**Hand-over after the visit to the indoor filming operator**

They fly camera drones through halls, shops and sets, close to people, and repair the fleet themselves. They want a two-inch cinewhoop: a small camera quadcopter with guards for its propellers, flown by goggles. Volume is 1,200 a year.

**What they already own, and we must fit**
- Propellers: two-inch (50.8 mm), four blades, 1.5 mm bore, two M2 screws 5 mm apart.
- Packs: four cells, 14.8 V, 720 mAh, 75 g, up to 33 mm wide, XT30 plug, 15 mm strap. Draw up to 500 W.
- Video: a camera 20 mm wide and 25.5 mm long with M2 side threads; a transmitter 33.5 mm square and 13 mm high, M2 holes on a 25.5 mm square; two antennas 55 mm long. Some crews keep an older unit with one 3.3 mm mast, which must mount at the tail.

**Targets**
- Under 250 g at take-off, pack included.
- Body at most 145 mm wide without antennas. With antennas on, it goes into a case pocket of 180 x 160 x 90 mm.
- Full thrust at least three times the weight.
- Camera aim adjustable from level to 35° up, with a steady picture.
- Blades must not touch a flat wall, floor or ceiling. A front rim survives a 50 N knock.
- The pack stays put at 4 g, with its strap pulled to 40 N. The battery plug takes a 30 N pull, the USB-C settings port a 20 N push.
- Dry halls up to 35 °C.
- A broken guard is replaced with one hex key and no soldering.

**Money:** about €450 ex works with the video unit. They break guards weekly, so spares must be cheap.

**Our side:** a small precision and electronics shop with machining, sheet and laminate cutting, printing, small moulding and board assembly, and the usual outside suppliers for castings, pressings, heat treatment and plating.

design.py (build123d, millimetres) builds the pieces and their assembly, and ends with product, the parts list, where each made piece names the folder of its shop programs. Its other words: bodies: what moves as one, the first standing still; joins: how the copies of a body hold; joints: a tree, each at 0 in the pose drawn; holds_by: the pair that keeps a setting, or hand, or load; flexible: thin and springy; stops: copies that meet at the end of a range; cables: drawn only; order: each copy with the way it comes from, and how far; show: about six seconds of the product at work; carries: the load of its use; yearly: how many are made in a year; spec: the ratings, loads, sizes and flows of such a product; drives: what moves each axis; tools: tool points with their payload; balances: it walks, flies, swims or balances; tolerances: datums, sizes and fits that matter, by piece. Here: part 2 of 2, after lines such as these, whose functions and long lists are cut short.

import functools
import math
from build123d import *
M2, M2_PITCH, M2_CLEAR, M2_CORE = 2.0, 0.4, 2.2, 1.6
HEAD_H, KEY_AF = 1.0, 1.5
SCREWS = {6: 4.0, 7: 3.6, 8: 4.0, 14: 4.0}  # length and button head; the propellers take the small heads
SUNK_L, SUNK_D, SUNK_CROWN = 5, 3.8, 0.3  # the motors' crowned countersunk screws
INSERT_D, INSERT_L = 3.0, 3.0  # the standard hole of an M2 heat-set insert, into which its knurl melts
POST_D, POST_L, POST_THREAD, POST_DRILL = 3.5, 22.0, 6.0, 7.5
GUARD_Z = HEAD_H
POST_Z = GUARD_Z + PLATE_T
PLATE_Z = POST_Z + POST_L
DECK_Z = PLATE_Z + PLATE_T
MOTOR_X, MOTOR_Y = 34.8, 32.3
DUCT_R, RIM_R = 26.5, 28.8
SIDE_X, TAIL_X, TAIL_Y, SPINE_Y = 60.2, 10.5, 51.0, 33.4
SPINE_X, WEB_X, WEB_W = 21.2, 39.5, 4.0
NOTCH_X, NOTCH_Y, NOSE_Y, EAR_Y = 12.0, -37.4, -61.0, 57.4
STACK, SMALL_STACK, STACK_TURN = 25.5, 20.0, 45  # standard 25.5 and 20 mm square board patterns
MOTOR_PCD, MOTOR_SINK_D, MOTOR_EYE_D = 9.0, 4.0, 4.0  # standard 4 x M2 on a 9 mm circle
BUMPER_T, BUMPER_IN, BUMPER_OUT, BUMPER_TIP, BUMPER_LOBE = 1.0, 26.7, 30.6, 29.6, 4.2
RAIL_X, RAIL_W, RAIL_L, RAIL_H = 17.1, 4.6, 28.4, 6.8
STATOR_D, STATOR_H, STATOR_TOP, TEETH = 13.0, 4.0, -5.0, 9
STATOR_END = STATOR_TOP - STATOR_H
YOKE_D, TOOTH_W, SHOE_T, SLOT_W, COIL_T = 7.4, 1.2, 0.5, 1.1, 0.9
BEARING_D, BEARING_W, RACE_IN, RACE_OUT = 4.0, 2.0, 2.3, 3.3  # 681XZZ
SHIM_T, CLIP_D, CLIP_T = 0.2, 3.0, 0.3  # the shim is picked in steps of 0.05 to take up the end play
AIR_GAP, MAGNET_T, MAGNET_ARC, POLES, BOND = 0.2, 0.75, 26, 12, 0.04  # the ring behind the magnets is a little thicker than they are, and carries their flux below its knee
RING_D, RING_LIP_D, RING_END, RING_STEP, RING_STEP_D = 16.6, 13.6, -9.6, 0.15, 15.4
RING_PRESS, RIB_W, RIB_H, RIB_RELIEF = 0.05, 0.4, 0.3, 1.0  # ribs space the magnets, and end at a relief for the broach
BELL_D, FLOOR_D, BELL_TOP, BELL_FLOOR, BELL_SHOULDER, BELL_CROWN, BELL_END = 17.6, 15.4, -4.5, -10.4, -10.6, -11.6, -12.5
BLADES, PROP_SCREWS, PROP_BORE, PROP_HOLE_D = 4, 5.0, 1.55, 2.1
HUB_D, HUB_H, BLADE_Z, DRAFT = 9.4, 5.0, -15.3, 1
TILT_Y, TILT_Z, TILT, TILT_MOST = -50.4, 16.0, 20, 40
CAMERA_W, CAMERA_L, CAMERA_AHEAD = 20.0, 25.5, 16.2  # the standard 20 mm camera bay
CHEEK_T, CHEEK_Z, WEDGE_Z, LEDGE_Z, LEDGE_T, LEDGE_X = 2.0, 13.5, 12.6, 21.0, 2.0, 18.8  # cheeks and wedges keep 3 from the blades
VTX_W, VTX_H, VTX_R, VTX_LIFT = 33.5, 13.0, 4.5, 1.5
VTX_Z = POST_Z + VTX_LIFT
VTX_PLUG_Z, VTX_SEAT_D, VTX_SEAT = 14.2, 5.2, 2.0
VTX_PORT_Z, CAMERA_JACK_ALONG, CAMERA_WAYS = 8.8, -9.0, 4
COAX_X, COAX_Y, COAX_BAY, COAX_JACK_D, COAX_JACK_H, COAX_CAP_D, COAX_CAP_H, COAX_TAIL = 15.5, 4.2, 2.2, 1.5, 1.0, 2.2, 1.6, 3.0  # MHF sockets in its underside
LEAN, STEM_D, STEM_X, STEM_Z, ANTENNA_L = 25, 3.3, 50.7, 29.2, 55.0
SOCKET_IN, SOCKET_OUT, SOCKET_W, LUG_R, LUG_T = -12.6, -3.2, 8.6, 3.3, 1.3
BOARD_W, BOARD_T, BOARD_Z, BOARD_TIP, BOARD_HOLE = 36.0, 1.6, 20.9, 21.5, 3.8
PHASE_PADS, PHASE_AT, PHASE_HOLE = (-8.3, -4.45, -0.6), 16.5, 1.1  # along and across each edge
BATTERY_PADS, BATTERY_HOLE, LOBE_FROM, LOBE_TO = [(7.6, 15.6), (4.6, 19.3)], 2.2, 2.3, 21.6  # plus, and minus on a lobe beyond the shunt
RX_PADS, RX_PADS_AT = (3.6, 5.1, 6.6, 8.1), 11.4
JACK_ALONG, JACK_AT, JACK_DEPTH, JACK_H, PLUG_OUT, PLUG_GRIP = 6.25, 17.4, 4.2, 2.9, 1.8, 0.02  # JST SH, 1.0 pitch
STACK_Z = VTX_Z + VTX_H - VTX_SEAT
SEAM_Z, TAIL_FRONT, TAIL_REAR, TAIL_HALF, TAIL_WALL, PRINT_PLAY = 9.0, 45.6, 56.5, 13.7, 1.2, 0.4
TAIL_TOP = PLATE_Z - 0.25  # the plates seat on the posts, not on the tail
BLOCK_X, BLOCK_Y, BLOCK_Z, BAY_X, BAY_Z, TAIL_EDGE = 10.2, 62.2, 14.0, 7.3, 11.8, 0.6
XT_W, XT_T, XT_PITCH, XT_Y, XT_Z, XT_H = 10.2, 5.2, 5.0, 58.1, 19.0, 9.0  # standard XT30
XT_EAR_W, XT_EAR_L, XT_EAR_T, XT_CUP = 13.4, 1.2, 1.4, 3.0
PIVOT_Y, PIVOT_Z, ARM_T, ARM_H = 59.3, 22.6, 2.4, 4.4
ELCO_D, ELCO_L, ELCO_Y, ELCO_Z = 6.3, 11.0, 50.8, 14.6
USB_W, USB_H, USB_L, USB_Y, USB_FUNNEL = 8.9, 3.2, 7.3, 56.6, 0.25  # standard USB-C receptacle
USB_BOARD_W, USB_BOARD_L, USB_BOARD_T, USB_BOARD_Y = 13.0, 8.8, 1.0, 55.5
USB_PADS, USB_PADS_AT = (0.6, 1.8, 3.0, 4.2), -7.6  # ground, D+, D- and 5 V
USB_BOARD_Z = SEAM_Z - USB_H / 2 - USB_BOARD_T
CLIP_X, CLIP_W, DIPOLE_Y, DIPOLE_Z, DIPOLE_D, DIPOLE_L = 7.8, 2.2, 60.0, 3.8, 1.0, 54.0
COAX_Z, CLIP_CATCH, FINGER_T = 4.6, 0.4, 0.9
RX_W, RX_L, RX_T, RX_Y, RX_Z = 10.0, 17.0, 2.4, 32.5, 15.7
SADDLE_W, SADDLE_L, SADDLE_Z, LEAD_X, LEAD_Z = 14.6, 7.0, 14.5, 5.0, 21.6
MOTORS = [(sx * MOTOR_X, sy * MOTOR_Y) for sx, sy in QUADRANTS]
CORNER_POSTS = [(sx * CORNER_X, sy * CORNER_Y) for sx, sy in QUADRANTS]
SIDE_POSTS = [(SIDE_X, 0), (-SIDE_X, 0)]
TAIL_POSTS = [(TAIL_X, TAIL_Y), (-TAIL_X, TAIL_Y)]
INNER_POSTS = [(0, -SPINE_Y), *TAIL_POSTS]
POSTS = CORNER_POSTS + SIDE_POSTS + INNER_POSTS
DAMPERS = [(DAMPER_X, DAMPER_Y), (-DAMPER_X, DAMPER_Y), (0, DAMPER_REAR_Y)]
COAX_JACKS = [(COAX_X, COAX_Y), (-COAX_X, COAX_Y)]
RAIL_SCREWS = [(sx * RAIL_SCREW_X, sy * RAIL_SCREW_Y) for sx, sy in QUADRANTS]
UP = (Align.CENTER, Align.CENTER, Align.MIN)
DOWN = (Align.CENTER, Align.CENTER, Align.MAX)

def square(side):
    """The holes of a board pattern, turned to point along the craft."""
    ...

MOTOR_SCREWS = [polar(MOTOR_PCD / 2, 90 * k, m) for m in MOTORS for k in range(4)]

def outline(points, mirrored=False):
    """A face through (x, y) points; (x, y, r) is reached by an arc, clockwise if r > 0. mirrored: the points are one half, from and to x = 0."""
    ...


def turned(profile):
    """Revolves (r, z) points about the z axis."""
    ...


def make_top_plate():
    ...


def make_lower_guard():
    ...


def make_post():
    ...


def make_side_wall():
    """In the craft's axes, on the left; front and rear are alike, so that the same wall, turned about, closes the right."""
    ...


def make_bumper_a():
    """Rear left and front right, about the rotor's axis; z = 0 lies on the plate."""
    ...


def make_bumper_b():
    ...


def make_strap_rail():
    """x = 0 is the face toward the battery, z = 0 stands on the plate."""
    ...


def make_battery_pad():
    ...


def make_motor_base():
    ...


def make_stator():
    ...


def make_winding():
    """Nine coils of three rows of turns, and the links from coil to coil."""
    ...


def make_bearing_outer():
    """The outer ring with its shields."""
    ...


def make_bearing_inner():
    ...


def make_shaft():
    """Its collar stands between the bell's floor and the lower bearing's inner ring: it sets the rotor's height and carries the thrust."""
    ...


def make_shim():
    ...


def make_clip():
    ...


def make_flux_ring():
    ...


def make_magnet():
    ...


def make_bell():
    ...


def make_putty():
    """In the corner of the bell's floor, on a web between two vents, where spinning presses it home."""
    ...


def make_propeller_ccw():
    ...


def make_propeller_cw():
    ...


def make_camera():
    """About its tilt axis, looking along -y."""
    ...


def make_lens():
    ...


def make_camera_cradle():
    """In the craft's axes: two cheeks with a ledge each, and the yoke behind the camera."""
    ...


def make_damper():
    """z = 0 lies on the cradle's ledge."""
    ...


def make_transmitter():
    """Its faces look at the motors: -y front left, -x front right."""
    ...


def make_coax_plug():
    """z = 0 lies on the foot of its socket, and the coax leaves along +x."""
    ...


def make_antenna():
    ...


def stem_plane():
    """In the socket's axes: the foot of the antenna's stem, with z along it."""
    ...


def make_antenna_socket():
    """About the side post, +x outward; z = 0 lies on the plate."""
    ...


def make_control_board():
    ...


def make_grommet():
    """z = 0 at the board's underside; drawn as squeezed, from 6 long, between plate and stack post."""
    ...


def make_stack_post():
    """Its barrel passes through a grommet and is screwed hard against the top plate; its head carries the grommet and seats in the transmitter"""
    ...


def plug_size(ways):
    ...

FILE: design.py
def make_jack(ways):
    """A side-entry JST SH socket standing on z = 0, its mouth at y = 0 facing +y."""
    wide, high = plug_size(ways)
    with BuildPart() as jack:
        Box(ways + 2, JACK_DEPTH, JACK_H, align=(Align.CENTER, Align.MAX, Align.MIN))
        with Locations((0, 0, JACK_H / 2)):
            Box(wide, 2 * (JACK_DEPTH - 1), high, mode=Mode.SUBTRACT)
    return jack.part


def make_plug(ways):
    """Its plug, about the middle of the socket's mouth."""
    wide, high = plug_size(ways)
    with BuildPart() as plug:
        Box(wide + PLUG_GRIP, JACK_DEPTH - 1, high, align=(Align.CENTER, Align.MAX, Align.CENTER))
        Box(wide + 1, PLUG_OUT, high + 0.6, align=(Align.CENTER, Align.MIN, Align.CENTER))
        with Locations(Plane.XZ.offset(-PLUG_OUT)), GridLocations(1, 0, ways, 1):
            Hole(0.35)  # for the crimped contacts
    return plug.part


def make_usb_board():
    """y = 0 is its edge toward the tail."""
    with BuildPart() as board:
        Box(USB_BOARD_W, USB_BOARD_L, USB_BOARD_T, align=(Align.CENTER, Align.MAX, Align.MIN))
    return board.part


def make_usb_socket():
    """About the middle of its mouth, which faces +y."""
    with BuildPart() as shell:
        with BuildSketch(Plane.XZ):
            RectangleRounded(USB_W, USB_H, 1.4)
        extrude(amount=USB_L)
        with BuildSketch(Plane.XZ):
            RectangleRounded(USB_W - 0.6, USB_H - 0.6, 1.1)
            Rectangle(6.7, 0.7, mode=Mode.SUBTRACT)
        extrude(amount=6.2, mode=Mode.SUBTRACT)
    return shell.part


def make_receiver():
    with BuildPart() as receiver:
        with BuildSketch():
            RectangleRounded(RX_W, RX_L, 0.6)
        extrude(amount=RX_T)
    return receiver.part


def make_receiver_saddle():
    """In the craft's heights, about its screw."""
    with BuildPart() as saddle:
        with BuildSketch(Plane.XY.offset(SADDLE_Z)) as plan:
            Rectangle(SADDLE_W, SADDLE_L)
            chamfer(plan.vertices(), 0.8)
        extrude(amount=PLATE_Z - SADDLE_Z)
        with BuildSketch(Plane.XZ):
            with Locations((0, RX_Z)):
                Rectangle(RX_W + PRINT_PLAY, RX_T + PRINT_PLAY, align=(Align.CENTER, Align.MIN))
            with Locations((LEAD_X, PLATE_Z), (-LEAD_X, PLATE_Z)):
                SlotOverall(2 * (PLATE_Z - LEAD_Z) + 4.6, 2.4, rotation=90)  # the battery and USB leads are laid in from above, and the plate shuts them in
        extrude(amount=SADDLE_L, both=True, mode=Mode.SUBTRACT)
        with Locations((0, 0, PLATE_Z)):
            Hole(INSERT_D / 2, INSERT_L + 1.8)
    return saddle.part


def make_dipole():
    """The receiver's T antenna, about the middle of its wire."""
    with BuildPart() as dipole:
        with BuildSketch(Plane.XY.offset(-2.2)):
            add(outline([(0, 2.6), (5.8, 1.8), (5.8, -2.2), (3.4, -2.2), (2.4, -3.2), (0, -3.2)], True))
        extrude(amount=3.4)  # low enough for a USB plug to pass over it
        Cylinder(DIPOLE_D / 2, DIPOLE_L, rotation=(0, 90, 0))
    return dipole.part


# ================================================================ Tail
def tail_plan():
    return outline([(0, TAIL_FRONT), (TAIL_X, TAIL_FRONT), (TAIL_HALF, TAIL_Y - 1.5), (TAIL_HALF, TAIL_Y + 2), (BLOCK_X, TAIL_REAR), (0, TAIL_REAR)], True)


def usb_window():
    """On a plane across the craft: the room of the USB socket."""
    with BuildSketch(mode=Mode.PRIVATE) as window, Locations((0, SEAM_Z)):
        RectangleRounded(USB_W + PRINT_PLAY, USB_H + PRINT_PLAY, 1.4)
    return window.sketch_local


def xt30_plan(grow=0.0):
    with BuildSketch(mode=Mode.PRIVATE) as plan:
        Rectangle(XT_W + 2 * grow, XT_T + 2 * grow)
        chamfer(plan.vertices().group_by(Axis.X)[-1], 1.4 + 0.6 * grow)
    return plan.sketch_local


def make_tail_housing():
    """In the craft's axes."""
    with BuildPart() as housing:
        with BuildSketch(Plane.XY.offset(SEAM_Z)):
            add(tail_plan())
        extrude(amount=TAIL_TOP - SEAM_Z)
        with BuildSketch(Plane.YZ):
            add(outline([(TAIL_REAR, BLOCK_Z - 1.5), (BLOCK_Y - 2, BLOCK_Z), (BLOCK_Y, BLOCK_Z + 2), (BLOCK_Y, TAIL_TOP), (EAR_Y + PRINT_PLAY + 0.5, DECK_Z - 0.2), (EAR_Y + PRINT_PLAY, DECK_Z - 0.2),
                         (EAR_Y + PRINT_PLAY, TAIL_TOP), (TAIL_REAR, TAIL_TOP)]))
        extrude(amount=BLOCK_X, both=True)
        with BuildSketch(), Locations((BLOCK_X, BLOCK_Y), (-BLOCK_X, BLOCK_Y)):
            RegularPolygon(TAIL_EDGE, 4)
        extrude(amount=DECK_Z, mode=Mode.SUBTRACT)
        # the bay of the capacitor, which runs on under the plug's solder cups
        with BuildSketch(Plane.YZ):
            add(outline([(TAIL_FRONT + TAIL_WALL, BAY_Z), (TAIL_REAR - TAIL_WALL, BAY_Z), (TAIL_REAR - TAIL_WALL, BLOCK_Z), (BLOCK_Y - 2.4, BLOCK_Z + TAIL_WALL), (BLOCK_Y - TAIL_WALL, BLOCK_Z + 2.5), (BLOCK_Y - TAIL_WALL, XT_Z - 0.6),
                         (TAIL_REAR - 2.3, XT_Z - 0.6), (TAIL_REAR - 2.3, PLATE_Z), (TAIL_FRONT + TAIL_WALL, PLATE_Z)]))
        extrude(amount=BAY_X, both=True, mode=Mode.SUBTRACT)
        with Locations((0, ELCO_Y, ELCO_Z)):
            Cylinder((ELCO_D + BOND) / 2, ELCO_L + 0.4, rotation=(0, 90, 0), mode=Mode.SUBTRACT)
        with BuildSketch(Plane.XY.offset(XT_Z - 1)), Locations((0, XT_Y)):
            add(xt30_plan(PRINT_PLAY / 2))
            Rectangle(XT_W - 2, XT_T, align=(Align.CENTER, Align.MAX))  # plug, leads and capacitor drop in ready soldered
        extrude(amount=XT_H, mode=Mode.SUBTRACT)
        with Locations((0, XT_Y, TAIL_TOP)):
            Box(XT_W + 0.8, XT_T + PRINT_PLAY, XT_H, align=UP, mode=Mode.SUBTRACT)
        with Locations((0, XT_Y - (XT_T + PRINT_PLAY) / 2, TAIL_TOP)):
            Box(XT_EAR_W + PRINT_PLAY, XT_EAR_L + PRINT_PLAY, XT_EAR_T, align=(Align.CENTER, Align.MIN, Align.MAX), mode=Mode.SUBTRACT)
        with BuildSketch(Plane.XZ.offset(-TAIL_FRONT)), Locations((LEAD_X, PLATE_Z), (-LEAD_X, PLATE_Z)):
            SlotOverall(2 * (PLATE_Z - LEAD_Z) + 4.6, 2.8, rotation=90)  # ways for the battery leads
        extrude(amount=-TAIL_WALL, mode=Mode.SUBTRACT)
        with BuildSketch(Plane.XZ.offset(-TAIL_REAR)):
            add(usb_window())
        extrude(amount=USB_L - (USB_Y - TAIL_REAR) + PRINT_PLAY, mode=Mode.SUBTRACT)
        with Locations(*TAIL_POSTS):
            Cylinder((POST_D + PRINT_PLAY) / 2, PLATE_Z, align=UP, mode=Mode.SUBTRACT)
        for side in (1, -1):
            with Locations(Plane((side * BLOCK_X, PIVOT_Y, PIVOT_Z), z_dir=(side, 0, 0))):
                Hole(INSERT_D / 2, INSERT_L + 1.1)
    return housing.part


def make_tail_foot():
    """In the craft's axes: the seat of the USB board, and the clips of the T antenna."""
    with BuildPart() as foot:
        with BuildSketch(Plane.XY.offset(POST_Z)):
            add(tail_plan())
        extrude(amount=SEAM_Z - POST_Z)
        chamfer(foot.edges().group_by(Axis.Z)[0], TAIL_EDGE)
        for y, wide, deep in ((TAIL_REAR, USB_W + 4, 4.6), (TAIL_REAR - USB_FUNNEL, USB_W + 1.6, USB_H / 2 + 0.6)):  # a funnel round the USB socket
            with BuildSketch(Plane.XZ.offset(-y)), Locations((0, SEAM_Z)):
                Rectangle(wide, 2 * deep)
        loft(mode=Mode.SUBTRACT)
        # each clip is a stiff nose over the wire and a springy finger with a barb under it
        y, over, under = DIPOLE_Y, DIPOLE_Z + DIPOLE_D / 2, DIPOLE_Z - DIPOLE_D / 2
        with BuildSketch(Plane.YZ.offset(CLIP_X)):
            add(outline([(TAIL_REAR - 0.5, SEAM_Z - 0.5), (TAIL_REAR + 1.2, SEAM_Z - 0.5), (y + 2, over + 1), (y + 2, over + 0.3), (y + 1.3, over), (y - DIPOLE_D / 2, over), (y - DIPOLE_D / 2, DIPOLE_Z),
                         (TAIL_REAR + 0.4, DIPOLE_Z), (TAIL_REAR + 0.4, under), (y + 0.3, under), (y + 0.8, under + CLIP_CATCH), (y + 2, under - 0.2), (y + 2, under - 1.5), (y + 1, under - FINGER_T),
                         (TAIL_REAR - 0.5, under - FINGER_T)]))
        extrude(amount=CLIP_W / 2, both=True)
        mirror(about=Plane.YZ)
        with Locations((0, USB_BOARD_Y + PRINT_PLAY / 2, USB_BOARD_Z)):
            Box(USB_BOARD_W + PRINT_PLAY, USB_BOARD_L + PRINT_PLAY, SEAM_Z, align=(Align.CENTER, Align.MAX, Align.MIN), mode=Mode.SUBTRACT)
        with Locations((0, TAIL_FRONT, POST_Z + 1)):  # room for its solder side, and the way out for its lead
            Box(USB_BOARD_W - 2.4, USB_BOARD_Y - TAIL_FRONT - 0.8, SEAM_Z, align=(Align.CENTER, Align.MIN, Align.MIN), mode=Mode.SUBTRACT)
        with BuildSketch(Plane.XZ.offset(-TAIL_REAR)):
            add(usb_window())
        extrude(amount=2, mode=Mode.SUBTRACT)
        with Locations((0, TAIL_REAR, POST_Z + 1)):
            Box(1.4, 6, SEAM_Z, align=UP, mode=Mode.SUBTRACT)  # the T antenna's coax is laid in under the board
        with Locations(*TAIL_POSTS):
            Cylinder((POST_D + PRINT_PLAY) / 2, SEAM_Z, align=UP, mode=Mode.SUBTRACT)
    return foot.part


def make_tail_bracket():
    # About its screws. It swivels to aim the mast of the single-antenna video unit; with no mast it is screwed tight
    half, top = BLOCK_X + ARM_T, ARM_H / 2
    with BuildPart() as bracket:
        with BuildSketch(Plane.YZ):
            add(outline([(0, top), (-top, 0, -top), (0, -top, -top), (5.5, -top - 0.6), (11.4, -3.6), (12.4, 0.4), (6, top)]))
        extrude(amount=half, both=True)
        with BuildSketch():
            add(outline([(0, 5.8), (BLOCK_X, 5.8), (BLOCK_X, -top), (half, -top), (half, 5.8), (5, 12.4), (0, 12.4)], True))
        extrude(amount=6, both=True, mode=Mode.INTERSECT)
        slanted = bracket.faces().filter_by(lambda face: face.normal_at().Y > 0.5 and abs(face.normal_at().X) > 0.5)
        chamfer([face.edges().filter_by(lambda edge: edge.length > 6).sort_by(Axis.Z)[-1] for face in slanted], TAIL_EDGE)
        with Locations(Plane.YZ):
            Hole(M2_CLEAR / 2)
        with Locations(Location((0, 9.4, 1.2), (-16, 0, 0))):
            Hole(STEM_D / 2)
    return bracket.part


def make_xt30_body():
    with BuildPart() as body:
        with BuildSketch():
            add(xt30_plan())
        extrude(amount=XT_H)
        with Locations((0, -XT_T / 2, TAIL_TOP - XT_Z)):
            Box(XT_EAR_W, XT_EAR_L, XT_EAR_T, align=(Align.CENTER, Align.MIN, Align.MAX))
        with BuildSketch(Plane.XY.offset(XT_H)):
            add(xt30_plan(-0.5))
        extrude(amount=-6, mode=Mode.SUBTRACT)
        with GridLocations(XT_PITCH, 0, 2, 1):
            Hole(1)
    return body.part


def make_xt30_pin():
    with BuildPart() as pin:
        add(turned([(0, 0), (0.8, 0), (0.8, -XT_CUP), (1.2, -XT_CUP), (1.2, 0), (1, 0), (1, XT_H - 1), (0.4, XT_H - 0.3, -0.8), (0.3, XT_H - 0.3), (0.3, XT_H - 3), (0, XT_H - 3)]))
    return pin.part


def make_capacitor():
    with BuildPart() as can:
        Cylinder(ELCO_D / 2, ELCO_L, rotation=(0, 90, 0))
        fillet(can.edges().filter_by(GeomType.CIRCLE), 0.4)
    return can.part


# ================================================================ Standard parts
def make_screw(length):
    head = SCREWS[length] / 2
    with BuildPart() as screw:
        add(turned([(0, -length), (M2 / 2 - 0.2, -length), (M2 / 2, -length + 0.2), (M2 / 2, 0), (head, 0), (head, 0.3), (head - 0.8, HEAD_H, -0.9), (0, HEAD_H)]))
        with BuildSketch(Plane.XY.offset(HEAD_H)):
            RegularPolygon(KEY_AF / 2, 6, major_radius=False)
        extrude(amount=-0.8, mode=Mode.SUBTRACT)
    return screw.part


def make_sunk_screw():
    """z = 0 is flush with the work."""
    r, head = M2 / 2, SUNK_D / 2
    with BuildPart() as screw:
        add(turned([(0, -SUNK_L), (r - 0.2, -SUNK_L), (r, 0.2 - SUNK_L), (r, r - MOTOR_SINK_D / 2), (head, head - MOTOR_SINK_D / 2), (head, 0), (0, SUNK_CROWN, -6.2)]))
        with BuildSketch(Plane.XY.offset(SUNK_CROWN)):
            RegularPolygon(KEY_AF / 2, 6, major_radius=False)
        extrude(amount=-1, mode=Mode.SUBTRACT)
    return screw.part


def make_insert():
    with BuildPart() as insert:
        Cylinder(INSERT_D / 2, INSERT_L, align=DOWN)
        Hole(M2 / 2)
    return insert.part


# ================================================================ Places
FLIP = Rot(180, 0, 0)
MOUNTS = [Pos(x, y, PLATE_Z) for x, y in MOTORS]
BOARD = Pos(0, 0, BOARD_Z) * Rot(0, 0, STACK_TURN)
TRANSMITTER = Pos(0, 0, VTX_Z) * Rot(0, 0, STACK_TURN)
CAMERA = Pos(0, TILT_Y, TILT_Z) * Rot(-TILT, 0, 0)
SOCKETS = [Pos(x, y, DECK_Z) * Rot(0, 0, 180 * k) for k, (x, y) in enumerate(SIDE_POSTS)]
EDGE_TURNS = (180, 90, 0, 270)  # the board's edge toward each motor
EDGES = [BOARD * Rot(0, 0, turn) for turn in EDGE_TURNS]
VIDEO_JACK, USB_JACK = (EDGES[k] * Pos(JACK_ALONG, JACK_AT, 0) * Rot(0, 180, 0) for k in (0, 3))
MOUTH = Pos(0, 0, JACK_H / 2)
VTX_JACK, CAMERA_JACK = (TRANSMITTER * Pos(along, -VTX_W / 2, VTX_PLUG_Z - VTX_Z) * Rot(0, 0, 180) for along in (0, CAMERA_JACK_ALONG))
COAX_PLUGS = [Pos(x, y, VTX_Z + COAX_BAY) * Rot(0, 0, 180 * k) for k, (x, y) in enumerate(COAX_JACKS)]
SIDEWAYS = [Rot(0, 90, 0), Rot(0, -90, 0)]

if __name__ == "__main__":
    post, rail, socket, antenna, damper = make_post(), make_strap_rail(), make_antenna_socket(), make_antenna(), make_damper()
    grommet, stack_post, coax_plug, insert, pin = make_grommet(), make_stack_post(), make_coax_plug(), make_insert(), make_xt30_pin()
    base, stator, winding, outer, inner, shaft = make_motor_base(), make_stator(), make_winding(), make_bearing_outer(), make_bearing_inner(), make_shaft()
    bell, flux_ring, magnet, putty, shim, clip = make_bell(), make_flux_ring(), make_magnet(), make_putty(), make_shim(), make_clip()
    bumper_a, bumper_b, cw, ccw, video_plug = make_bumper_a(), make_bumper_b(), make_propeller_cw(), make_propeller_ccw(), make_plug(6)
    sunk_screw, screw_6, screw_7, screw_8, screw_14 = make_sunk_screw(), *(make_screw(length) for length in SCREWS)
    side_wall = make_side_wall()
    assembly = Compound(children=[
        Pos(0, 0, PLATE_Z) * make_top_plate(),  # Top plate-1
        Pos(0, 0, GUARD_Z) * make_lower_guard(),  # Lower guard-1
        *[Pos(x, y, POST_Z) * post for x, y in POSTS],  # Post
        *[Pos(*MOTORS[k], DECK_Z) * Rot(0, 0, turn) * bumper_a for k, turn in ((3, 0), (1, 180))],  # Bumper A
        *[Pos(*MOTORS[k], DECK_Z) * Rot(0, 0, turn) * bumper_b for k, turn in ((2, 0), (0, 180))],  # Bumper B
        *[Rot(0, 0, turn) * Pos(RAIL_X, 0, DECK_Z) * rail for turn in (0, 180)],  # Strap rail
        Pos(0, 0, DECK_Z) * make_battery_pad(),  # Battery pad-1
        *[Rot(0, 0, turn) * side_wall for turn in (0, 180)],  # Side wall
        *[m * base for m in MOUNTS],  # Motor base
        *[m * stator for m in MOUNTS],  # Stator
        *[m * winding for m in MOUNTS],  # Winding
        *[m * Pos(0, 0, z) * outer for m in MOUNTS for z in (-BEARING_W, STATOR_END)],  # Bearing outer ring
        *[m * Pos(0, 0, z) * inner for m in MOUNTS for z in (-BEARING_W, STATOR_END)],  # Bearing inner ring
        *[m * shaft for m in MOUNTS],  # Shaft
        *[m * bell for m in MOUNTS],  # Bell
        *[m * flux_ring for m in MOUNTS],  # Flux ring
        *[m * Rot(0, 0, 360 / POLES * k) * magnet for m in MOUNTS for k in range(POLES)],  # Magnet
        *[m * putty for m in MOUNTS],  # Balancing putty
        *[m * shim for m in MOUNTS],  # Shim
        *[m * Pos(0, 0, SHIM_T) * clip for m in MOUNTS],  # E-clip
        *[m * cw for m in MOUNTS[0::2]],  # Propeller CW
        *[m * ccw for m in MOUNTS[1::2]],  # Propeller CCW
        Pos(0, 0, 0) * make_camera_cradle(),  # Camera cradle-1
        *[Pos(x, y, LEDGE_Z) * damper for x, y in DAMPERS],  # Damper
        CAMERA * make_camera(),  # Camera-1
        CAMERA * make_lens(),  # Lens-1
        TRANSMITTER * make_transmitter(),  # Video transmitter-1
        CAMERA_JACK * make_plug(CAMERA_WAYS),  # Camera plug-1
        *[place * coax_plug for place in COAX_PLUGS],  # Antenna plug
        *[s * socket for s in SOCKETS],  # Antenna socket
        *[s * stem_plane().location * antenna for s in SOCKETS],  # Video antenna
        BOARD * make_control_board(),  # Control board-1
        *[Pos(x, y, BOARD_Z) * grommet for x, y in square(STACK)],  # Grommet
        *[Pos(x, y, STACK_Z) * stack_post for x, y in square(STACK)],  # Stack post
        VIDEO_JACK * make_jack(6),  # Video socket-1
        USB_JACK * make_jack(4),  # USB lead socket-1
        *[place * video_plug for place in (VIDEO_JACK * MOUTH, VTX_JACK)],  # Video plug
        USB_JACK * MOUTH * make_plug(4),  # USB lead plug-1
        Pos(0, SPINE_Y, 0) * make_receiver_saddle(),  # Receiver saddle-1
        Pos(0, RX_Y, RX_Z) * make_receiver(),  # Receiver-1
        Pos(0, DIPOLE_Y, DIPOLE_Z) * make_dipole(),  # T antenna-1
        Pos(0, 0, 0) * make_tail_housing(),  # Tail housing-1
        Pos(0, 0, 0) * make_tail_foot(),  # Tail foot-1
        Pos(0, PIVOT_Y, PIVOT_Z) * make_tail_bracket(),  # Tail bracket-1
        Pos(0, XT_Y, XT_Z) * make_xt30_body(),  # XT30 plug-1
        *[Pos(side * XT_PITCH / 2, XT_Y, XT_Z) * pin for side in (-1, 1)],  # XT30 pin
        Pos(0, ELCO_Y, ELCO_Z) * make_capacitor(),  # Capacitor-1
        Pos(0, USB_BOARD_Y, USB_BOARD_Z) * make_usb_board(),  # USB board-1
        Pos(0, USB_Y, SEAM_Z) * make_usb_socket(),  # USB-C socket-1
        Pos(0, SPINE_Y, PLATE_Z) * insert,  # Insert-1
        *[Pos(0, PIVOT_Y, PIVOT_Z) * side * Pos(0, 0, BLOCK_X) * insert for side in SIDEWAYS],  # Insert
        *[Pos(x, y, DECK_Z) * sunk_screw for x, y in MOTOR_SCREWS],  # Countersunk screw M2x5
        *[m * Pos(side * PROP_SCREWS / 2, 0, BELL_END - HUB_H) * FLIP * screw_7 for m in MOUNTS for side in (1, -1)],  # Screw M2x7
        *[Pos(x, y, GUARD_Z) * FLIP * screw_6 for x, y in POSTS],  # Screw M2x6

        *[Pos(x, y, DECK_Z) * screw_6 for x, y in INNER_POSTS + [(0, SPINE_Y)]],  # Screw M2x6
        *[Pos(x, y, PLATE_Z) * FLIP * screw_6 for x, y in RAIL_SCREWS],  # Screw M2x6
        *[CAMERA * side * Pos(0, 0, CAMERA_W / 2 + CHEEK_T) * screw_6 for side in SIDEWAYS],  # Screw M2x6
        *[Pos(0, PIVOT_Y, PIVOT_Z) * side * Pos(0, 0, BLOCK_X + ARM_T) * screw_6 for side in SIDEWAYS],  # Screw M2x6
        *[Pos(x, y, DECK_Z) * screw_6 for x, y in square(STACK)],  # Screw M2x6
        *[Pos(x, y, DECK_Z + BUMPER_T) * screw_8 for x, y in CORNER_POSTS],  # Screw M2x8
        *[Pos(x, y, DECK_Z + LUG_T) * screw_8 for x, y in SIDE_POSTS],  # Screw M2x8
        *[Pos(x, y, VTX_Z) * FLIP * screw_14 for x, y in square(STACK)],  # Screw M2x14
    ])


# ================================================================ Product
def copies(name, first, last=None):
    return [f"{name}-{k}" for k in range(first, (last or first) + 1)]


def each(name, motor, count):
    """The copies that belong to one motor."""
    return copies(name, (motor - 1) * count + 1, motor * count)


def put(names, way=None, travel=12):
    return {"put": [names] if isinstance(names, str) else names, **({"from": list(way), "travel": travel} if way else {})}


def way_of(place, way):
    return [round(v, 4) for v in (place * Pos(*way)).position - place.position]


def spot(place, at, way, body="frame"):
    """A cable's point and direction, given in the axes of a place."""
    return [body, [round(v, 2) for v in (place * Pos(*at)).position], way_of(place, way)]


def contact(mouth, x, way):
    """A wire's points in its plug, in the order that it runs: out of the socket (1) or into it (-1)."""
    return [spot(mouth, (x, y, 0), (0, way, 0)) for y in (1 - JACK_DEPTH, PLUG_OUT)[::way]]


def cable(d, colour, *through):
    return {"d": d, "finish": f"{colour} rubber", "through": list(through)}


def thread(male, start, end):
    return {"male": male, "d": M2, "pitch": M2_PITCH, "from": list(start), "to": list(end)}


def socket_screw(head, length):
    return {"bought": f"{head} head socket screw M2x{length}, class 10.9, nickel-plated, with a nylon thread-lock patch", "material": "bolt steel 23MnB4", "finish": "nickel", "threads": [thread(True, (0, 0, 0), (0, 0, -length))]}


ABOVE, BELOW, CRAFT = (0, 0, 1), (0, 0, -1), Pos(0, 0, 0)
ROTORS = {1: "front left rotor", 2: "front right rotor", 3: "rear right rotor", 4: "rear left rotor"}
PROPELLERS = {1: "Propeller CW-1", 2: "Propeller CCW-1", 3: "Propeller CW-2", 4: "Propeller CCW-2"}
SENSE = {1: -1, 2: 1, 3: -1, 4: 1}  # seen from above: 1 is anticlockwise
PROP_BOLTS, GUARD_BOLTS, INNER_BOLTS, SADDLE_BOLT = copies("Screw M2x7", 1, 8), copies("Screw M2x6", 1, 9), copies("Screw M2x6", 10, 12), "Screw M2x6-13"
RAIL_BOLTS, TILT_BOLTS, BRACKET_BOLTS = copies("Screw M2x6", 14, 17), copies("Screw M2x6", 18, 19), copies("Screw M2x6", 20, 21)
STACK_BOLTS = copies("Screw M2x6", 22, 25)
BUMPERS = copies("Bumper A", 1, 2) + copies("Bumper B", 1, 2)
CARBON, BLACK, TEAL, ANODISED = "#3b3b3e plastic", "#1d1d1f plastic", "#2bb5a4 plastic", "#161618 anodised"
STATOR = "wound stator 1304, 9 slots, 0.2 mm insulated laminations, for a 6000 rpm/V brushless motor, 16.8 V 10 A"
BEARING = "ball bearing 681XZZ 1.5x4x2"
VIDEO_CAMERA = "4K FPV camera, 1/1.3 inch, 155 degrees"
XT30 = "XT30 male battery plug with mounting ears, 30 A"


def motor_steps(k):
    outer, inner = each("Bearing outer ring", k, 2), each("Bearing inner ring", k, 2)
    return [{"group": f"magnet ring {k}", "steps": [put(f"Flux ring-{k}"), put(each("Magnet", k, POLES), BELOW, 6)]},
            # shaft and ring are pressed home to their shoulders; then the rotor is spun on a balancing machine and trimmed with putty to grade G6.3, 0.003 g mm
            {"group": f"rotor {k}", "steps": [put(f"Bell-{k}"), put(f"Shaft-{k}", ABOVE), put(f"@magnet ring {k}", ABOVE), {"put": [f"Balancing putty-{k}"], "in_place": "poured"}]},
            {"group": f"motor {k}", "steps": [put(f"Motor base-{k}"), put([outer[0], inner[0]], ABOVE, 3), put([outer[1], inner[1]], BELOW, 3), put([f"Stator-{k}", f"Winding-{k}"], BELOW, 6),
                                              put(f"@rotor {k}", BELOW), put(f"Shim-{k}", ABOVE, 2), put(f"E-clip-{k}", (-1, 0, 0), 3)]}]


def motor_joins(k):
    return [[f"Stator-{k}", f"Motor base-{k}", "glue"], [f"Shaft-{k}", f"Bell-{k}", "press"], [f"Flux ring-{k}", f"Bell-{k}", "press"], [f"Balancing putty-{k}", f"Bell-{k}", "glue"], [f"E-clip-{k}", f"Shaft-{k}", "snap"],
            *[[name, f"Flux ring-{k}", "glue"] for name in each("Magnet", k, POLES)], *[[name, f"Motor base-{k}", "press"] for name in each("Bearing outer ring", k, 2)],
            *[[name, f"Shaft-{k}", "press"] for name in each("Bearing inner ring", k, 2)]]  # a finger-push fit, held endwise by collar and clip


def phase_leads(k):
    """Three leads from the winding along the underside of the inboard spoke, past the rail's screw, and only then apart to the pads on the board's edge."""
    x, y = MOTORS[k - 1]
    spoke, edge = MOUNTS[k - 1] * Rot(0, 0, math.degrees(math.atan2(math.copysign(1, y), math.copysign(1, x))) - 90), EDGES[k - 1]
    fans = [[spot(edge, (-5.2, BOARD_W / 2 + 0.9, BOARD_T + 0.9), (-1, -0.2, 0))], [], []]
    return [cable(0.8, "black", spot(spoke, (side, -5.0, STATOR_TOP + COIL_T + 0.3), (0, -1, 1.2)), spot(spoke, (side, -10, -0.9), (0, -1, 0)), spot(spoke, (side, -25, -1.4), (0, -1, -0.03)),
                  *fan, spot(edge, (pad, PHASE_AT, BOARD_T + 0.45), (lean, -1, 0))) for side, pad, fan, lean in zip((-0.85, 0, 0.85), PHASE_PADS, fans, (-0.6, -0.8, 0))]


def video_coax(side, plug):
    """From the antenna's stem out of its socket, over the web, down the transmitter's corner between the rotors, and to the plug in its underside."""
    lean, low = math.radians(LEAN), 0.6 - COAX_CAP_H
    return cable(0.8, "black", spot(CRAFT, (side * STEM_X, 0, STEM_Z), (-side * math.sin(lean), 0, -math.cos(lean))), spot(CRAFT, (side * 47, 0, 26.6), (-side, 0, 0)),
                 spot(CRAFT, (side * WEB_X, 0, DECK_Z + 1.2), (-side, 0, 0)), spot(CRAFT, (side * 29, 1, 22.5), (-side, 0.2, -0.9)), spot(CRAFT, (side * 23.2, COAX_Y - 0.4, 10), (-side * 0.15, 0.1, -1)),
                 spot(plug, (COAX_TAIL, 0, low), (-1, 0, 0)), spot(plug, (COAX_TAIL - 1.5, 0, low), (-1, 0, 0)))


def usb_wire(k, colour):
    """From the USB board up between tail and receiver, through the saddle's slot under the black battery lead, which keeps it out of the blades, and along the control board to its plug."""
    down, across = divmod(k, 2)
    x, y, z, mouth = LEAD_X + 0.6 * (across - 0.5), TAIL_FRONT - 1.6 - 0.7 * down, LEAD_Z - 1.25 - 0.6 * down, USB_JACK * MOUTH
    return cable(0.6, colour, spot(CRAFT, (USB_PADS[k], USB_BOARD_Y + USB_PADS_AT, USB_BOARD_Z - 0.35), (0, -1, -0.1)), spot(CRAFT, (USB_PADS[k], y, SEAM_Z), (0.1, 0, 1)),
                 spot(CRAFT, (x, y, z - 4), (0.1, 0, 1)), *[spot(CRAFT, (x, SPINE_Y + end * SADDLE_L / 2, z), (0, -1, 0)) for end in (1, -1)],
                 spot(mouth, (13, PLUG_OUT + 1.8, 0.7 * k), (-1, 0, 0)), spot(mouth, (3.9 - k, PLUG_OUT + 2.3, 0.35 * k), (-1, 0, -0.1 * k)), *contact(mouth, 1.5 - k, -1))


# Rails: 14.8 V (16.8 V full) from the XT30 plug, 30 A peak, on 18 AWG leads, with the capacitor across the plug; from it the control board makes
#   9 V 1.2 A (video transmitter, gate drivers), 4.5 V 0.5 A (receiver; through a diode each from a 5 V converter and from USB) and 3.3 V 0.2 A (flight processor, inertial sensor, current amplifier);
#   the motors' processors have 3.3 V 0.1 A of their own from the 5 V converter, so that USB alone leaves them off with their gate drivers.
# Current: all of it returns through a 0.25 milliohm shunt. The flight controller reads it, and takes the throttle back to hold the plug's 30 A; a bridge whose rotor stalls loses its back-EMF and is switched off.
# Motors 1 to 4: a three-phase bridge of 30 V 45 A transistors on the board's nearest edge, by three soldered 26 AWG leads, 9.4 A peak; back-EMF stands for an encoder.
# Camera: the transmitter, by its own lead and plug. Transmitter: 9 V, ground and a serial port by the six-way lead; two coaxes, each with its plug, to the antennas.
# Receiver: 5 V, ground and a serial port by four leads; a coax to the T antenna. USB-C socket: a TVS array on its data pair, and a four-way lead; the boot button is reached through the front chevron.
# There is no brake, fuse or stop button: the radio disarms the bridges, the board watches the pack's voltage, and pulling the keyed battery plug isolates all.
CABLES = [
    *[lead for k in ROTORS for lead in phase_leads(k)],
    cable(1.9, "red", spot(CRAFT, (-XT_PITCH / 2, XT_Y - 1.2, XT_Z - 1.7), (0, -1, 0.3)), spot(CRAFT, (-LEAD_X, TAIL_FRONT, LEAD_Z - 0.6), (0, -1, 0.25)), spot(CRAFT, (-LEAD_X, SPINE_Y, LEAD_Z + 0.3), (0, -1, 0)),
          spot(CRAFT, (-LEAD_X, 23, BOARD_Z + BOARD_T + 1.1), (0, -1, 0)), spot(BOARD, (*BATTERY_PADS[0], BOARD_T + 1), (-1, -1, 0))),
    cable(1.9, "black", spot(CRAFT, (XT_PITCH / 2, XT_Y - 1.2, XT_Z - 1.7), (0, -1, 0.3)), spot(CRAFT, (LEAD_X, TAIL_FRONT, LEAD_Z - 0.6), (0, -1, 0.25)), spot(CRAFT, (LEAD_X, SPINE_Y - 2, LEAD_Z), (0, -1, 0)),
          spot(CRAFT, (-1, 23.5, 19.9), (-1, -0.45, -0.05)), spot(BOARD, (*BATTERY_PADS[1], -1), (-1, -0.2, 0))),
    *[cable(0.5, colour, spot(CRAFT, (-ELCO_L / 2 + 0.2, ELCO_Y + 0.5, ELCO_Z - side), (-1, 0, 0)), spot(CRAFT, (-6.8, 52.9, ELCO_Z - side), (0, 1, 0)), spot(CRAFT, (-4.6, 55, ELCO_Z + 0.6 - 0.7 * side), (1, 0.4, 0.2)),
            spot(CRAFT, (side * XT_PITCH / 2 - 0.6, XT_Y - 1, XT_Z - XT_CUP + 0.2), (0.6, 1, 0.5))) for side, colour in ((-1, "red"), (1, "black"))],
    *[cable(0.6, colour, *contact(VIDEO_JACK * MOUTH, 2.5 - k, 1), spot(TRANSMITTER, (2.5 - k - JACK_ALONG + 0.8, -24, 19.4 - VTX_Z), (0.35, -1, -0.1)),
            spot(TRANSMITTER, (2.5 - k - JACK_ALONG / 2, -26.6, 16.8 - VTX_Z), (0.8, 0, -1)), spot(TRANSMITTER, (1.7 - k, -24, VTX_PLUG_Z - VTX_Z), (0.35, 1, -0.1)),  # a loop, so that either plug draws clear
            *contact(VTX_JACK, k - 2.5, -1)) for k, colour in enumerate(("red", "black", "white", "grey", "brown", "yellow"))],
    *[video_coax(side, plug) for side, plug in zip((1, -1), COAX_PLUGS)],
    cable(1.6, "black", spot(CAMERA, (4, CAMERA_L - CAMERA_AHEAD, 2), (0, 1, 0), "camera"), spot(CRAFT, (6.2, -33.5, 15.2), (0.6, 1, 0.4)), spot(CRAFT, (10, -26, 17.4), (0.1, 1, -0.15)),
          spot(CAMERA_JACK, (0, PLUG_OUT, 0), (0, -1, 0))),
    *[cable(0.6, colour, spot(CRAFT, (-3.6 + 0.7 * k, RX_Y - RX_L / 2, RX_Z + RX_T - 0.4), (0, -1, 0.1)), spot(CRAFT, (-5.6 + 0.7 * k, 18.5, 18.2), (0, -1, 0.1)), spot(BOARD, (pad, RX_PADS_AT, -0.35), (-1, -1, 0.1)))
      for k, (pad, colour) in enumerate(zip(RX_PADS, ("black", "red", "white", "yellow")))],
    cable(0.8, "black", spot(CRAFT, (-3.5, RX_Y + RX_L / 2 - 1.5, RX_Z), (0, 0, -1)), spot(CRAFT, (-2.5, TAIL_FRONT - 0.5, COAX_Z + 0.3), (0.1, 1, 0)), spot(CRAFT, (0, TAIL_REAR - 2.5, COAX_Z), (0, 1, 0)), spot(CRAFT, (0, DIPOLE_Y - 3.2, COAX_Z), (0, 1, 0))),
    *[usb_wire(k, colour) for k, colour in enumerate(("black", "green", "white", "red"))],
]

product = {
    "name": "2-inch cinewhoop camera quadcopter",
    "yearly": 1200,
    "pieces": {
        "Top plate": {"folder": "top_plate", "material": "FR4", "finish": CARBON},
        "Lower guard": {"folder": "lower_guard", "material": "FR4", "finish": CARBON},
        "Post": {"folder": "post", "material": "aluminium 7075-T6", "finish": ANODISED},
        "Stack post": {"folder": "stack_post", "material": "aluminium 7075-T6", "finish": ANODISED},
        "Bumper A": {"folder": "bumper_a", "material": "TPU", "finish": TEAL},
        "Bumper B": {"folder": "bumper_b", "material": "TPU", "finish": TEAL},
        "Strap rail": {"folder": "strap_rail", "material": "aluminium 6061-T6", "finish": ANODISED},
        "Battery pad": {"folder": "battery_pad", "material": "rubber CR", "finish": "#353537 rubber"},
        "Side wall": {"folder": "side_wall", "material": "PA12", "finish": BLACK},
        "Motor base": {"folder": "motor_base", "material": "aluminium 7075-T6", "finish": ANODISED},
        "Shaft": {"folder": "shaft", "material": "stainless steel 420", "finish": "stainless steel"},
        "Bell": {"folder": "bell", "material": "aluminium 7075-T6", "finish": ANODISED},
        "Flux ring": {"folder": "flux_ring", "material": "free-cutting steel 11SMnPb30", "finish": "nickel"},
        "Camera cradle": {"folder": "camera_cradle", "material": "PA12", "finish": BLACK},
        "Antenna socket": {"folder": "antenna_socket", "material": "TPU", "finish": BLACK},
        "Control board": {"folder": "control_board", "material": "FR4", "finish": "black plastic"},
        "USB board": {"folder": "usb_board", "material": "FR4", "finish": "black plastic"},
        "Receiver saddle": {"folder": "receiver_saddle", "material": "PA12", "finish": BLACK},
        "Tail housing": {"folder": "tail_housing", "material": "PA12", "finish": BLACK},
        "Tail foot": {"folder": "tail_foot", "material": "PA12", "finish": TEAL},
        "Tail bracket": {"folder": "tail_bracket", "material": "PA12", "finish": "#2c2c2e plastic"},
        **{f"Propeller {hand}": {"bought": f"propeller 2 x 2.2 inch, four blades, T-mount, {hand}", "material": "PC", "finish": "#8d8d90 plastic", "grams": 0.7} for hand in ("CW", "CCW")},
        "Damper": {"bought": "silicone camera damping ball with pull-through tails, for 2.2 mm holes", "material": "silicone", "finish": "black rubber"},
        "Stator": {"bought": STATOR, "material": "electrical steel M270-35A", "finish": "#2f6b3c paint", "grams": 1.7},
        "Winding": {"bought": STATOR, "material": "copper", "finish": "copper", "grams": 1.0},
        "Magnet": {"bought": "neodymium arc magnet N52SH 3.2x4x0.75", "material": "steel", "finish": "nickel", "grams": 0.075},
        "Balancing putty": {"bought": "filled epoxy resin for balancing rotors", "material": "resin", "finish": "blue plastic"},
        "Bearing outer ring": {"bought": BEARING, "material": "bearing steel 100Cr6", "finish": "steel", "grams": 0.1},
        "Bearing inner ring": {"bought": BEARING, "material": "bearing steel 100Cr6", "finish": "steel", "grams": 0.04},
        "Shim": {"bought": "brass shim washer 1.5x2.3x0.2", "material": "brass C260", "finish": "brass"},
        "E-clip": {"bought": "E-clip DIN 6799 for a 1.2 groove", "material": "spring steel", "finish": "steel", "flexible": True},
        "Camera": {"bought": VIDEO_CAMERA, "material": "aluminium", "finish": "#2a2a2c paint", "grams": 15.5,
                   "threads": [thread(False, (side * CAMERA_W / 2, 0, 0), (side * (CAMERA_W / 2 - 4.8), 0, 0)) for side in (1, -1)]},
        "Lens": {"bought": VIDEO_CAMERA, "material": "glass", "finish": "#45454b plastic", "grams": 0.5},
        "Video transmitter": {"bought": "digital 5.8 GHz video transmitter and recorder, 7.4 to 26.4 V, 10 W", "material": "aluminium", "finish": "#2a2a2c paint", "grams": 17},
        "Camera plug": {"bought": "keyed micro-coax plug of the camera's lead", "material": "PA6", "finish": "black plastic", "grams": 0.1},
        "Antenna plug": {"bought": "MHF coax plug of the antenna's lead", "material": "phosphor bronze", "finish": "gold"},
        "Video antenna": {"bought": "5.8 GHz circularly polarised antenna with coax", "material": "ABS", "finish": "#252527 plastic", "grams": 2.1},
        "Receiver": {"bought": "2.4 GHz radio control receiver 10x17, 5 V 0.5 W", "material": "FR4", "finish": "#2a2a2c plastic", "grams": 0.8},
        "T antenna": {"bought": "2.4 GHz T dipole antenna with coax", "material": "ABS", "finish": "#2a2a2c plastic", "grams": 0.9},
        "XT30 plug": {"bought": XT30, "material": "PA6", "finish": BLACK, "grams": 0.4},
        "XT30 pin": {"bought": XT30, "material": "brass C360", "finish": "gold", "grams": 0.3},
        "Capacitor": {"bought": "low-ESR electrolytic capacitor 220 uF 25 V, 6.3x11", "material": "aluminium", "finish": "black plastic", "grams": 0.6},
        "USB-C socket": {"bought": "USB-C receptacle, 16 pins, top mount", "material": "stainless steel 304", "finish": "nickel", "grams": 0.5},
        "Video socket": {"bought": "JST SH connector socket SM06B-SRSS-TB", "material": "PA6", "finish": "white plastic", "grams": 0.15},
        "USB lead socket": {"bought": "JST SH connector socket SM04B-SRSS-TB", "material": "PA6", "finish": "white plastic", "grams": 0.1},
        "Video plug": {"bought": "JST SH keyed plug SHR-06V", "material": "PA6", "finish": "white plastic", "grams": 0.1},
        "USB lead plug": {"bought": "JST SH keyed plug SHR-04V", "material": "PA6", "finish": "white plastic", "grams": 0.1},
        "Grommet": {"bought": "silicone board grommet, bore 3, 6 long", "material": "silicone", "finish": "black rubber"},
        "Insert": {"bought": "INSERT M2x3"},
        "Countersunk screw M2x5": socket_screw("raised countersunk", SUNK_L),
        **{f"Screw M2x{length}": socket_screw("button", length) for length in SCREWS},
    },
    "bodies": {
        "frame": ["Top plate-1"],
        **{name: [*(f"{piece}-{k}" for piece in ("Shaft", "Bell", "Flux ring", "Balancing putty", "Shim", "E-clip")), *each("Magnet", k, POLES), *each("Bearing inner ring", k, 2), PROPELLERS[k], *PROP_BOLTS[2 * k - 2:2 * k]]
           for k, name in ROTORS.items()},
        "camera": ["Camera-1", "Lens-1", *TILT_BOLTS],
    },
    "joins": [
        *[join for k in ROTORS for join in motor_joins(k)],
        *[[name, "Top plate-1", "press"] for name in BUMPERS],
        ["Battery pad-1", "Top plate-1", "glue"], ["Receiver-1", "Receiver saddle-1", "glue"], ["Capacitor-1", "Tail housing-1", "glue"],  # pad and receiver by adhesive tape
        *[[name, holder, "snap"] for name in copies("Damper", 1, 3) for holder in ("Top plate-1", "Camera cradle-1")],
        *[[name, "Control board-1", "snap"] for name in copies("Grommet", 1, 4)],
        *[[f"Video antenna-{k}", f"Antenna socket-{k}", "press"] for k in (1, 2)],
        ["Insert-1", "Receiver saddle-1", "press"], ["Insert-2", "Tail housing-1", "press"], ["Insert-3", "Tail housing-1", "press"],  # knurled, and melted in
        ["Video socket-1", "Control board-1", "solder"], ["USB lead socket-1", "Control board-1", "solder"], ["USB-C socket-1", "USB board-1", "solder"],
        ["Video plug-1", "Video socket-1", "press"], ["Video plug-2", "Video transmitter-1", "press"], ["USB lead plug-1", "USB lead socket-1", "press"],  # held by their friction ribs
        *[[name, "Video transmitter-1", "press"] for name in ("Camera plug-1", "Antenna plug-1", "Antenna plug-2")],
        ["T antenna-1", "Tail foot-1", "snap"],
    ],
    "joints": [
        *[{"name": name, "type": "hinge", "on": "frame", "moves": name, "at": [*MOTORS[k - 1], PLATE_Z + STATOR_TOP], "axis": [0, 0, SENSE[k]]} for k, name in ROTORS.items()],
        {"name": "camera tilt", "type": "hinge", "on": "frame", "moves": "camera", "at": [0, TILT_Y, TILT_Z], "axis": [-1, 0, 0], "range": [-TILT, TILT_MOST - TILT], "holds_by": ["Camera cradle-1", "Camera-1"]},
    ],
    "stops": [{"joint": "camera tilt", "at": at, "between": ["Camera-1", "Camera cradle-1"]} for at in (-TILT, TILT_MOST - TILT)],
    # 1.6 mN m per ampere: 5 A rated, 9.4 A peak. Standing still, the propeller takes the peak torque at 55,000 rpm, where the current limit holds it; fast flight unloads it to 70,000 rpm
    "drives": [{"joint": name, "by": [f"Stator-{k}", f"Flux ring-{k}"], "rated": 0.008, "peak": 0.015, "speed": 420000, "brake": False} for k, name in ROTORS.items()],
    "tools": [{"on": "Top plate-1", "at": [0, 0, DECK_Z], "payload_kg": 0.075}],  # the four-cell 720 mAh pack, strapped on through the rails
    "balances": True,
    "cables": CABLES,
    # Built on its back. All electrics hang on the top plate and are plugged in while the underside is open; the lower guard closes it last, and comes off with no lead on it.
    "order": [  # the motor, battery and receiver leads are soldered from the board's open underside before the transmitter goes on, which these steps leave out
        *[step for k in ROTORS for step in motor_steps(k)],
        {"group": "controller", "steps": [put("Control board-1"), put(["Video socket-1", "USB lead socket-1"], BELOW), put(copies("Grommet", 1, 4), ABOVE, 5), put(copies("Stack post", 1, 4), BELOW)]},
        {"group": "receiver", "steps": [put("Receiver saddle-1"), put("Insert-1", ABOVE), put("Receiver-1", (0, -1, 0), 15)]},
        {"group": "nose", "steps": [put("Camera cradle-1"), put(copies("Damper", 1, 3), ABOVE, 5), put(["Camera-1", "Lens-1"], (0, -1, 0), 30), put(TILT_BOLTS[0], (1, 0, 0)), put(TILT_BOLTS[1], (-1, 0, 0))]},
        {"group": "battery inlet", "steps": [put("Tail housing-1"), put("Insert-2", (1, 0, 0)), put("Insert-3", (-1, 0, 0)), put("Capacitor-1", ABOVE, 15), put(["XT30 plug-1", *copies("XT30 pin", 1, 2)], ABOVE)]},
        {"group": "usb", "steps": [put("USB board-1"), put("USB-C socket-1", ABOVE)]},
        {"group": "foot", "steps": [put("Tail foot-1"), put("T antenna-1", (0, 1, 0), 6), put("@usb", ABOVE)]},
        put("Top plate-1"),
        *[put(f"@motor {k}", BELOW) for k in ROTORS], put(copies("Countersunk screw M2x5", 1, 16), ABOVE),
        put("@controller", BELOW), put(STACK_BOLTS, ABOVE),
        put(copies("Strap rail", 1, 2), ABOVE), put(RAIL_BOLTS, BELOW),
        put("@nose", BELOW, 25),
        put(BUMPERS, ABOVE),
        {"put": ["Antenna socket-1"], "path": [[-6.8, 0, 0], [0, 0, 15]]}, {"put": ["Antenna socket-2"], "path": [[6.8, 0, 0], [0, 0, 15]]},
        put(copies("Post", 1, len(POSTS)), BELOW, 25), put(copies("Screw M2x8", 1, 6) + INNER_BOLTS, ABOVE),
        *[put(f"Video antenna-{k + 1}", way_of(s * stem_plane().location, ABOVE)) for k, s in enumerate(SOCKETS)],
        put("@battery inlet", BELOW, 30),
        put("Tail bracket-1", (0, 1, 0)), put(BRACKET_BOLTS[0], (1, 0, 0), 7), put(BRACKET_BOLTS[1], (-1, 0, 0), 7),
        put(copies("Side wall", 1, 2), BELOW, 25),  # after the bracket, whose screws they hide, and before the foot with its antenna
        put("@foot", BELOW), put("@receiver", BELOW), put(SADDLE_BOLT, ABOVE),
        put("Video plug-1", way_of(VIDEO_JACK, (0, 1, 0)), 5), put("USB lead plug-1", way_of(USB_JACK, (0, 1, 0)), 5),
        put("Video transmitter-1", BELOW, 20), put(copies("Screw M2x14", 1, 4), BELOW, 20),
        put(["Video plug-2", "Camera plug-1"], way_of(VTX_JACK, (0, 1, 0)), 4), put(copies("Antenna plug", 1, 2), BELOW, 3),
        put("Lower guard-1", BELOW), put(GUARD_BOLTS, BELOW),
        put("Battery pad-1", ABOVE),
        put(list(PROPELLERS.values()), BELOW, 15), put(PROP_BOLTS, BELOW),
    ],
    "show": [
        {"move": {"camera tilt": -TILT}, "seconds": 0.8},
        {"move": {"camera tilt": TILT_MOST - TILT, **{name: 540 for name in ROTORS.values()}}, "seconds": 1.6},
        {"move": {"camera tilt": 0, **{name: 3600 for name in ROTORS.values()}}, "seconds": 3.6, "steady": True},
    ],
    "tolerances": {"Flux ring": {"features": [{"at": [(RING_D + RING_PRESS) / 2, 0, STATOR_TOP - STATOR_H / 2], "size": "h7"}]}},  # before plating; its grip in the warm bell carries the motor's torque
    "carries": [{"on": ["Top plate-1"], "newtons": 3}],  # the battery at 4 g
    "spec": {"grams": 153, "volts": 14.8, "watts": 500, "loads": [
        *[{"on": f"Bell-{k}", "newtons": 2.2, "way": ABOVE} for k in ROTORS],  # full thrust
        {"on": "Strap rail-1", "newtons": 40, "way": ABOVE},  # the strap, pulled tight
        {"on": "XT30 plug-1", "newtons": 30, "way": ABOVE}, {"on": "USB-C socket-1", "newtons": 20, "way": [0, -1, 0]},  # unplugging the battery, plugging in USB
        {"on": "Lower guard-1", "newtons": 50, "way": [0, 1, 0], "at": [MOTOR_X, -MOTOR_Y - RIM_R, POST_Z - 1]}]},  # a knock on a front rim
}
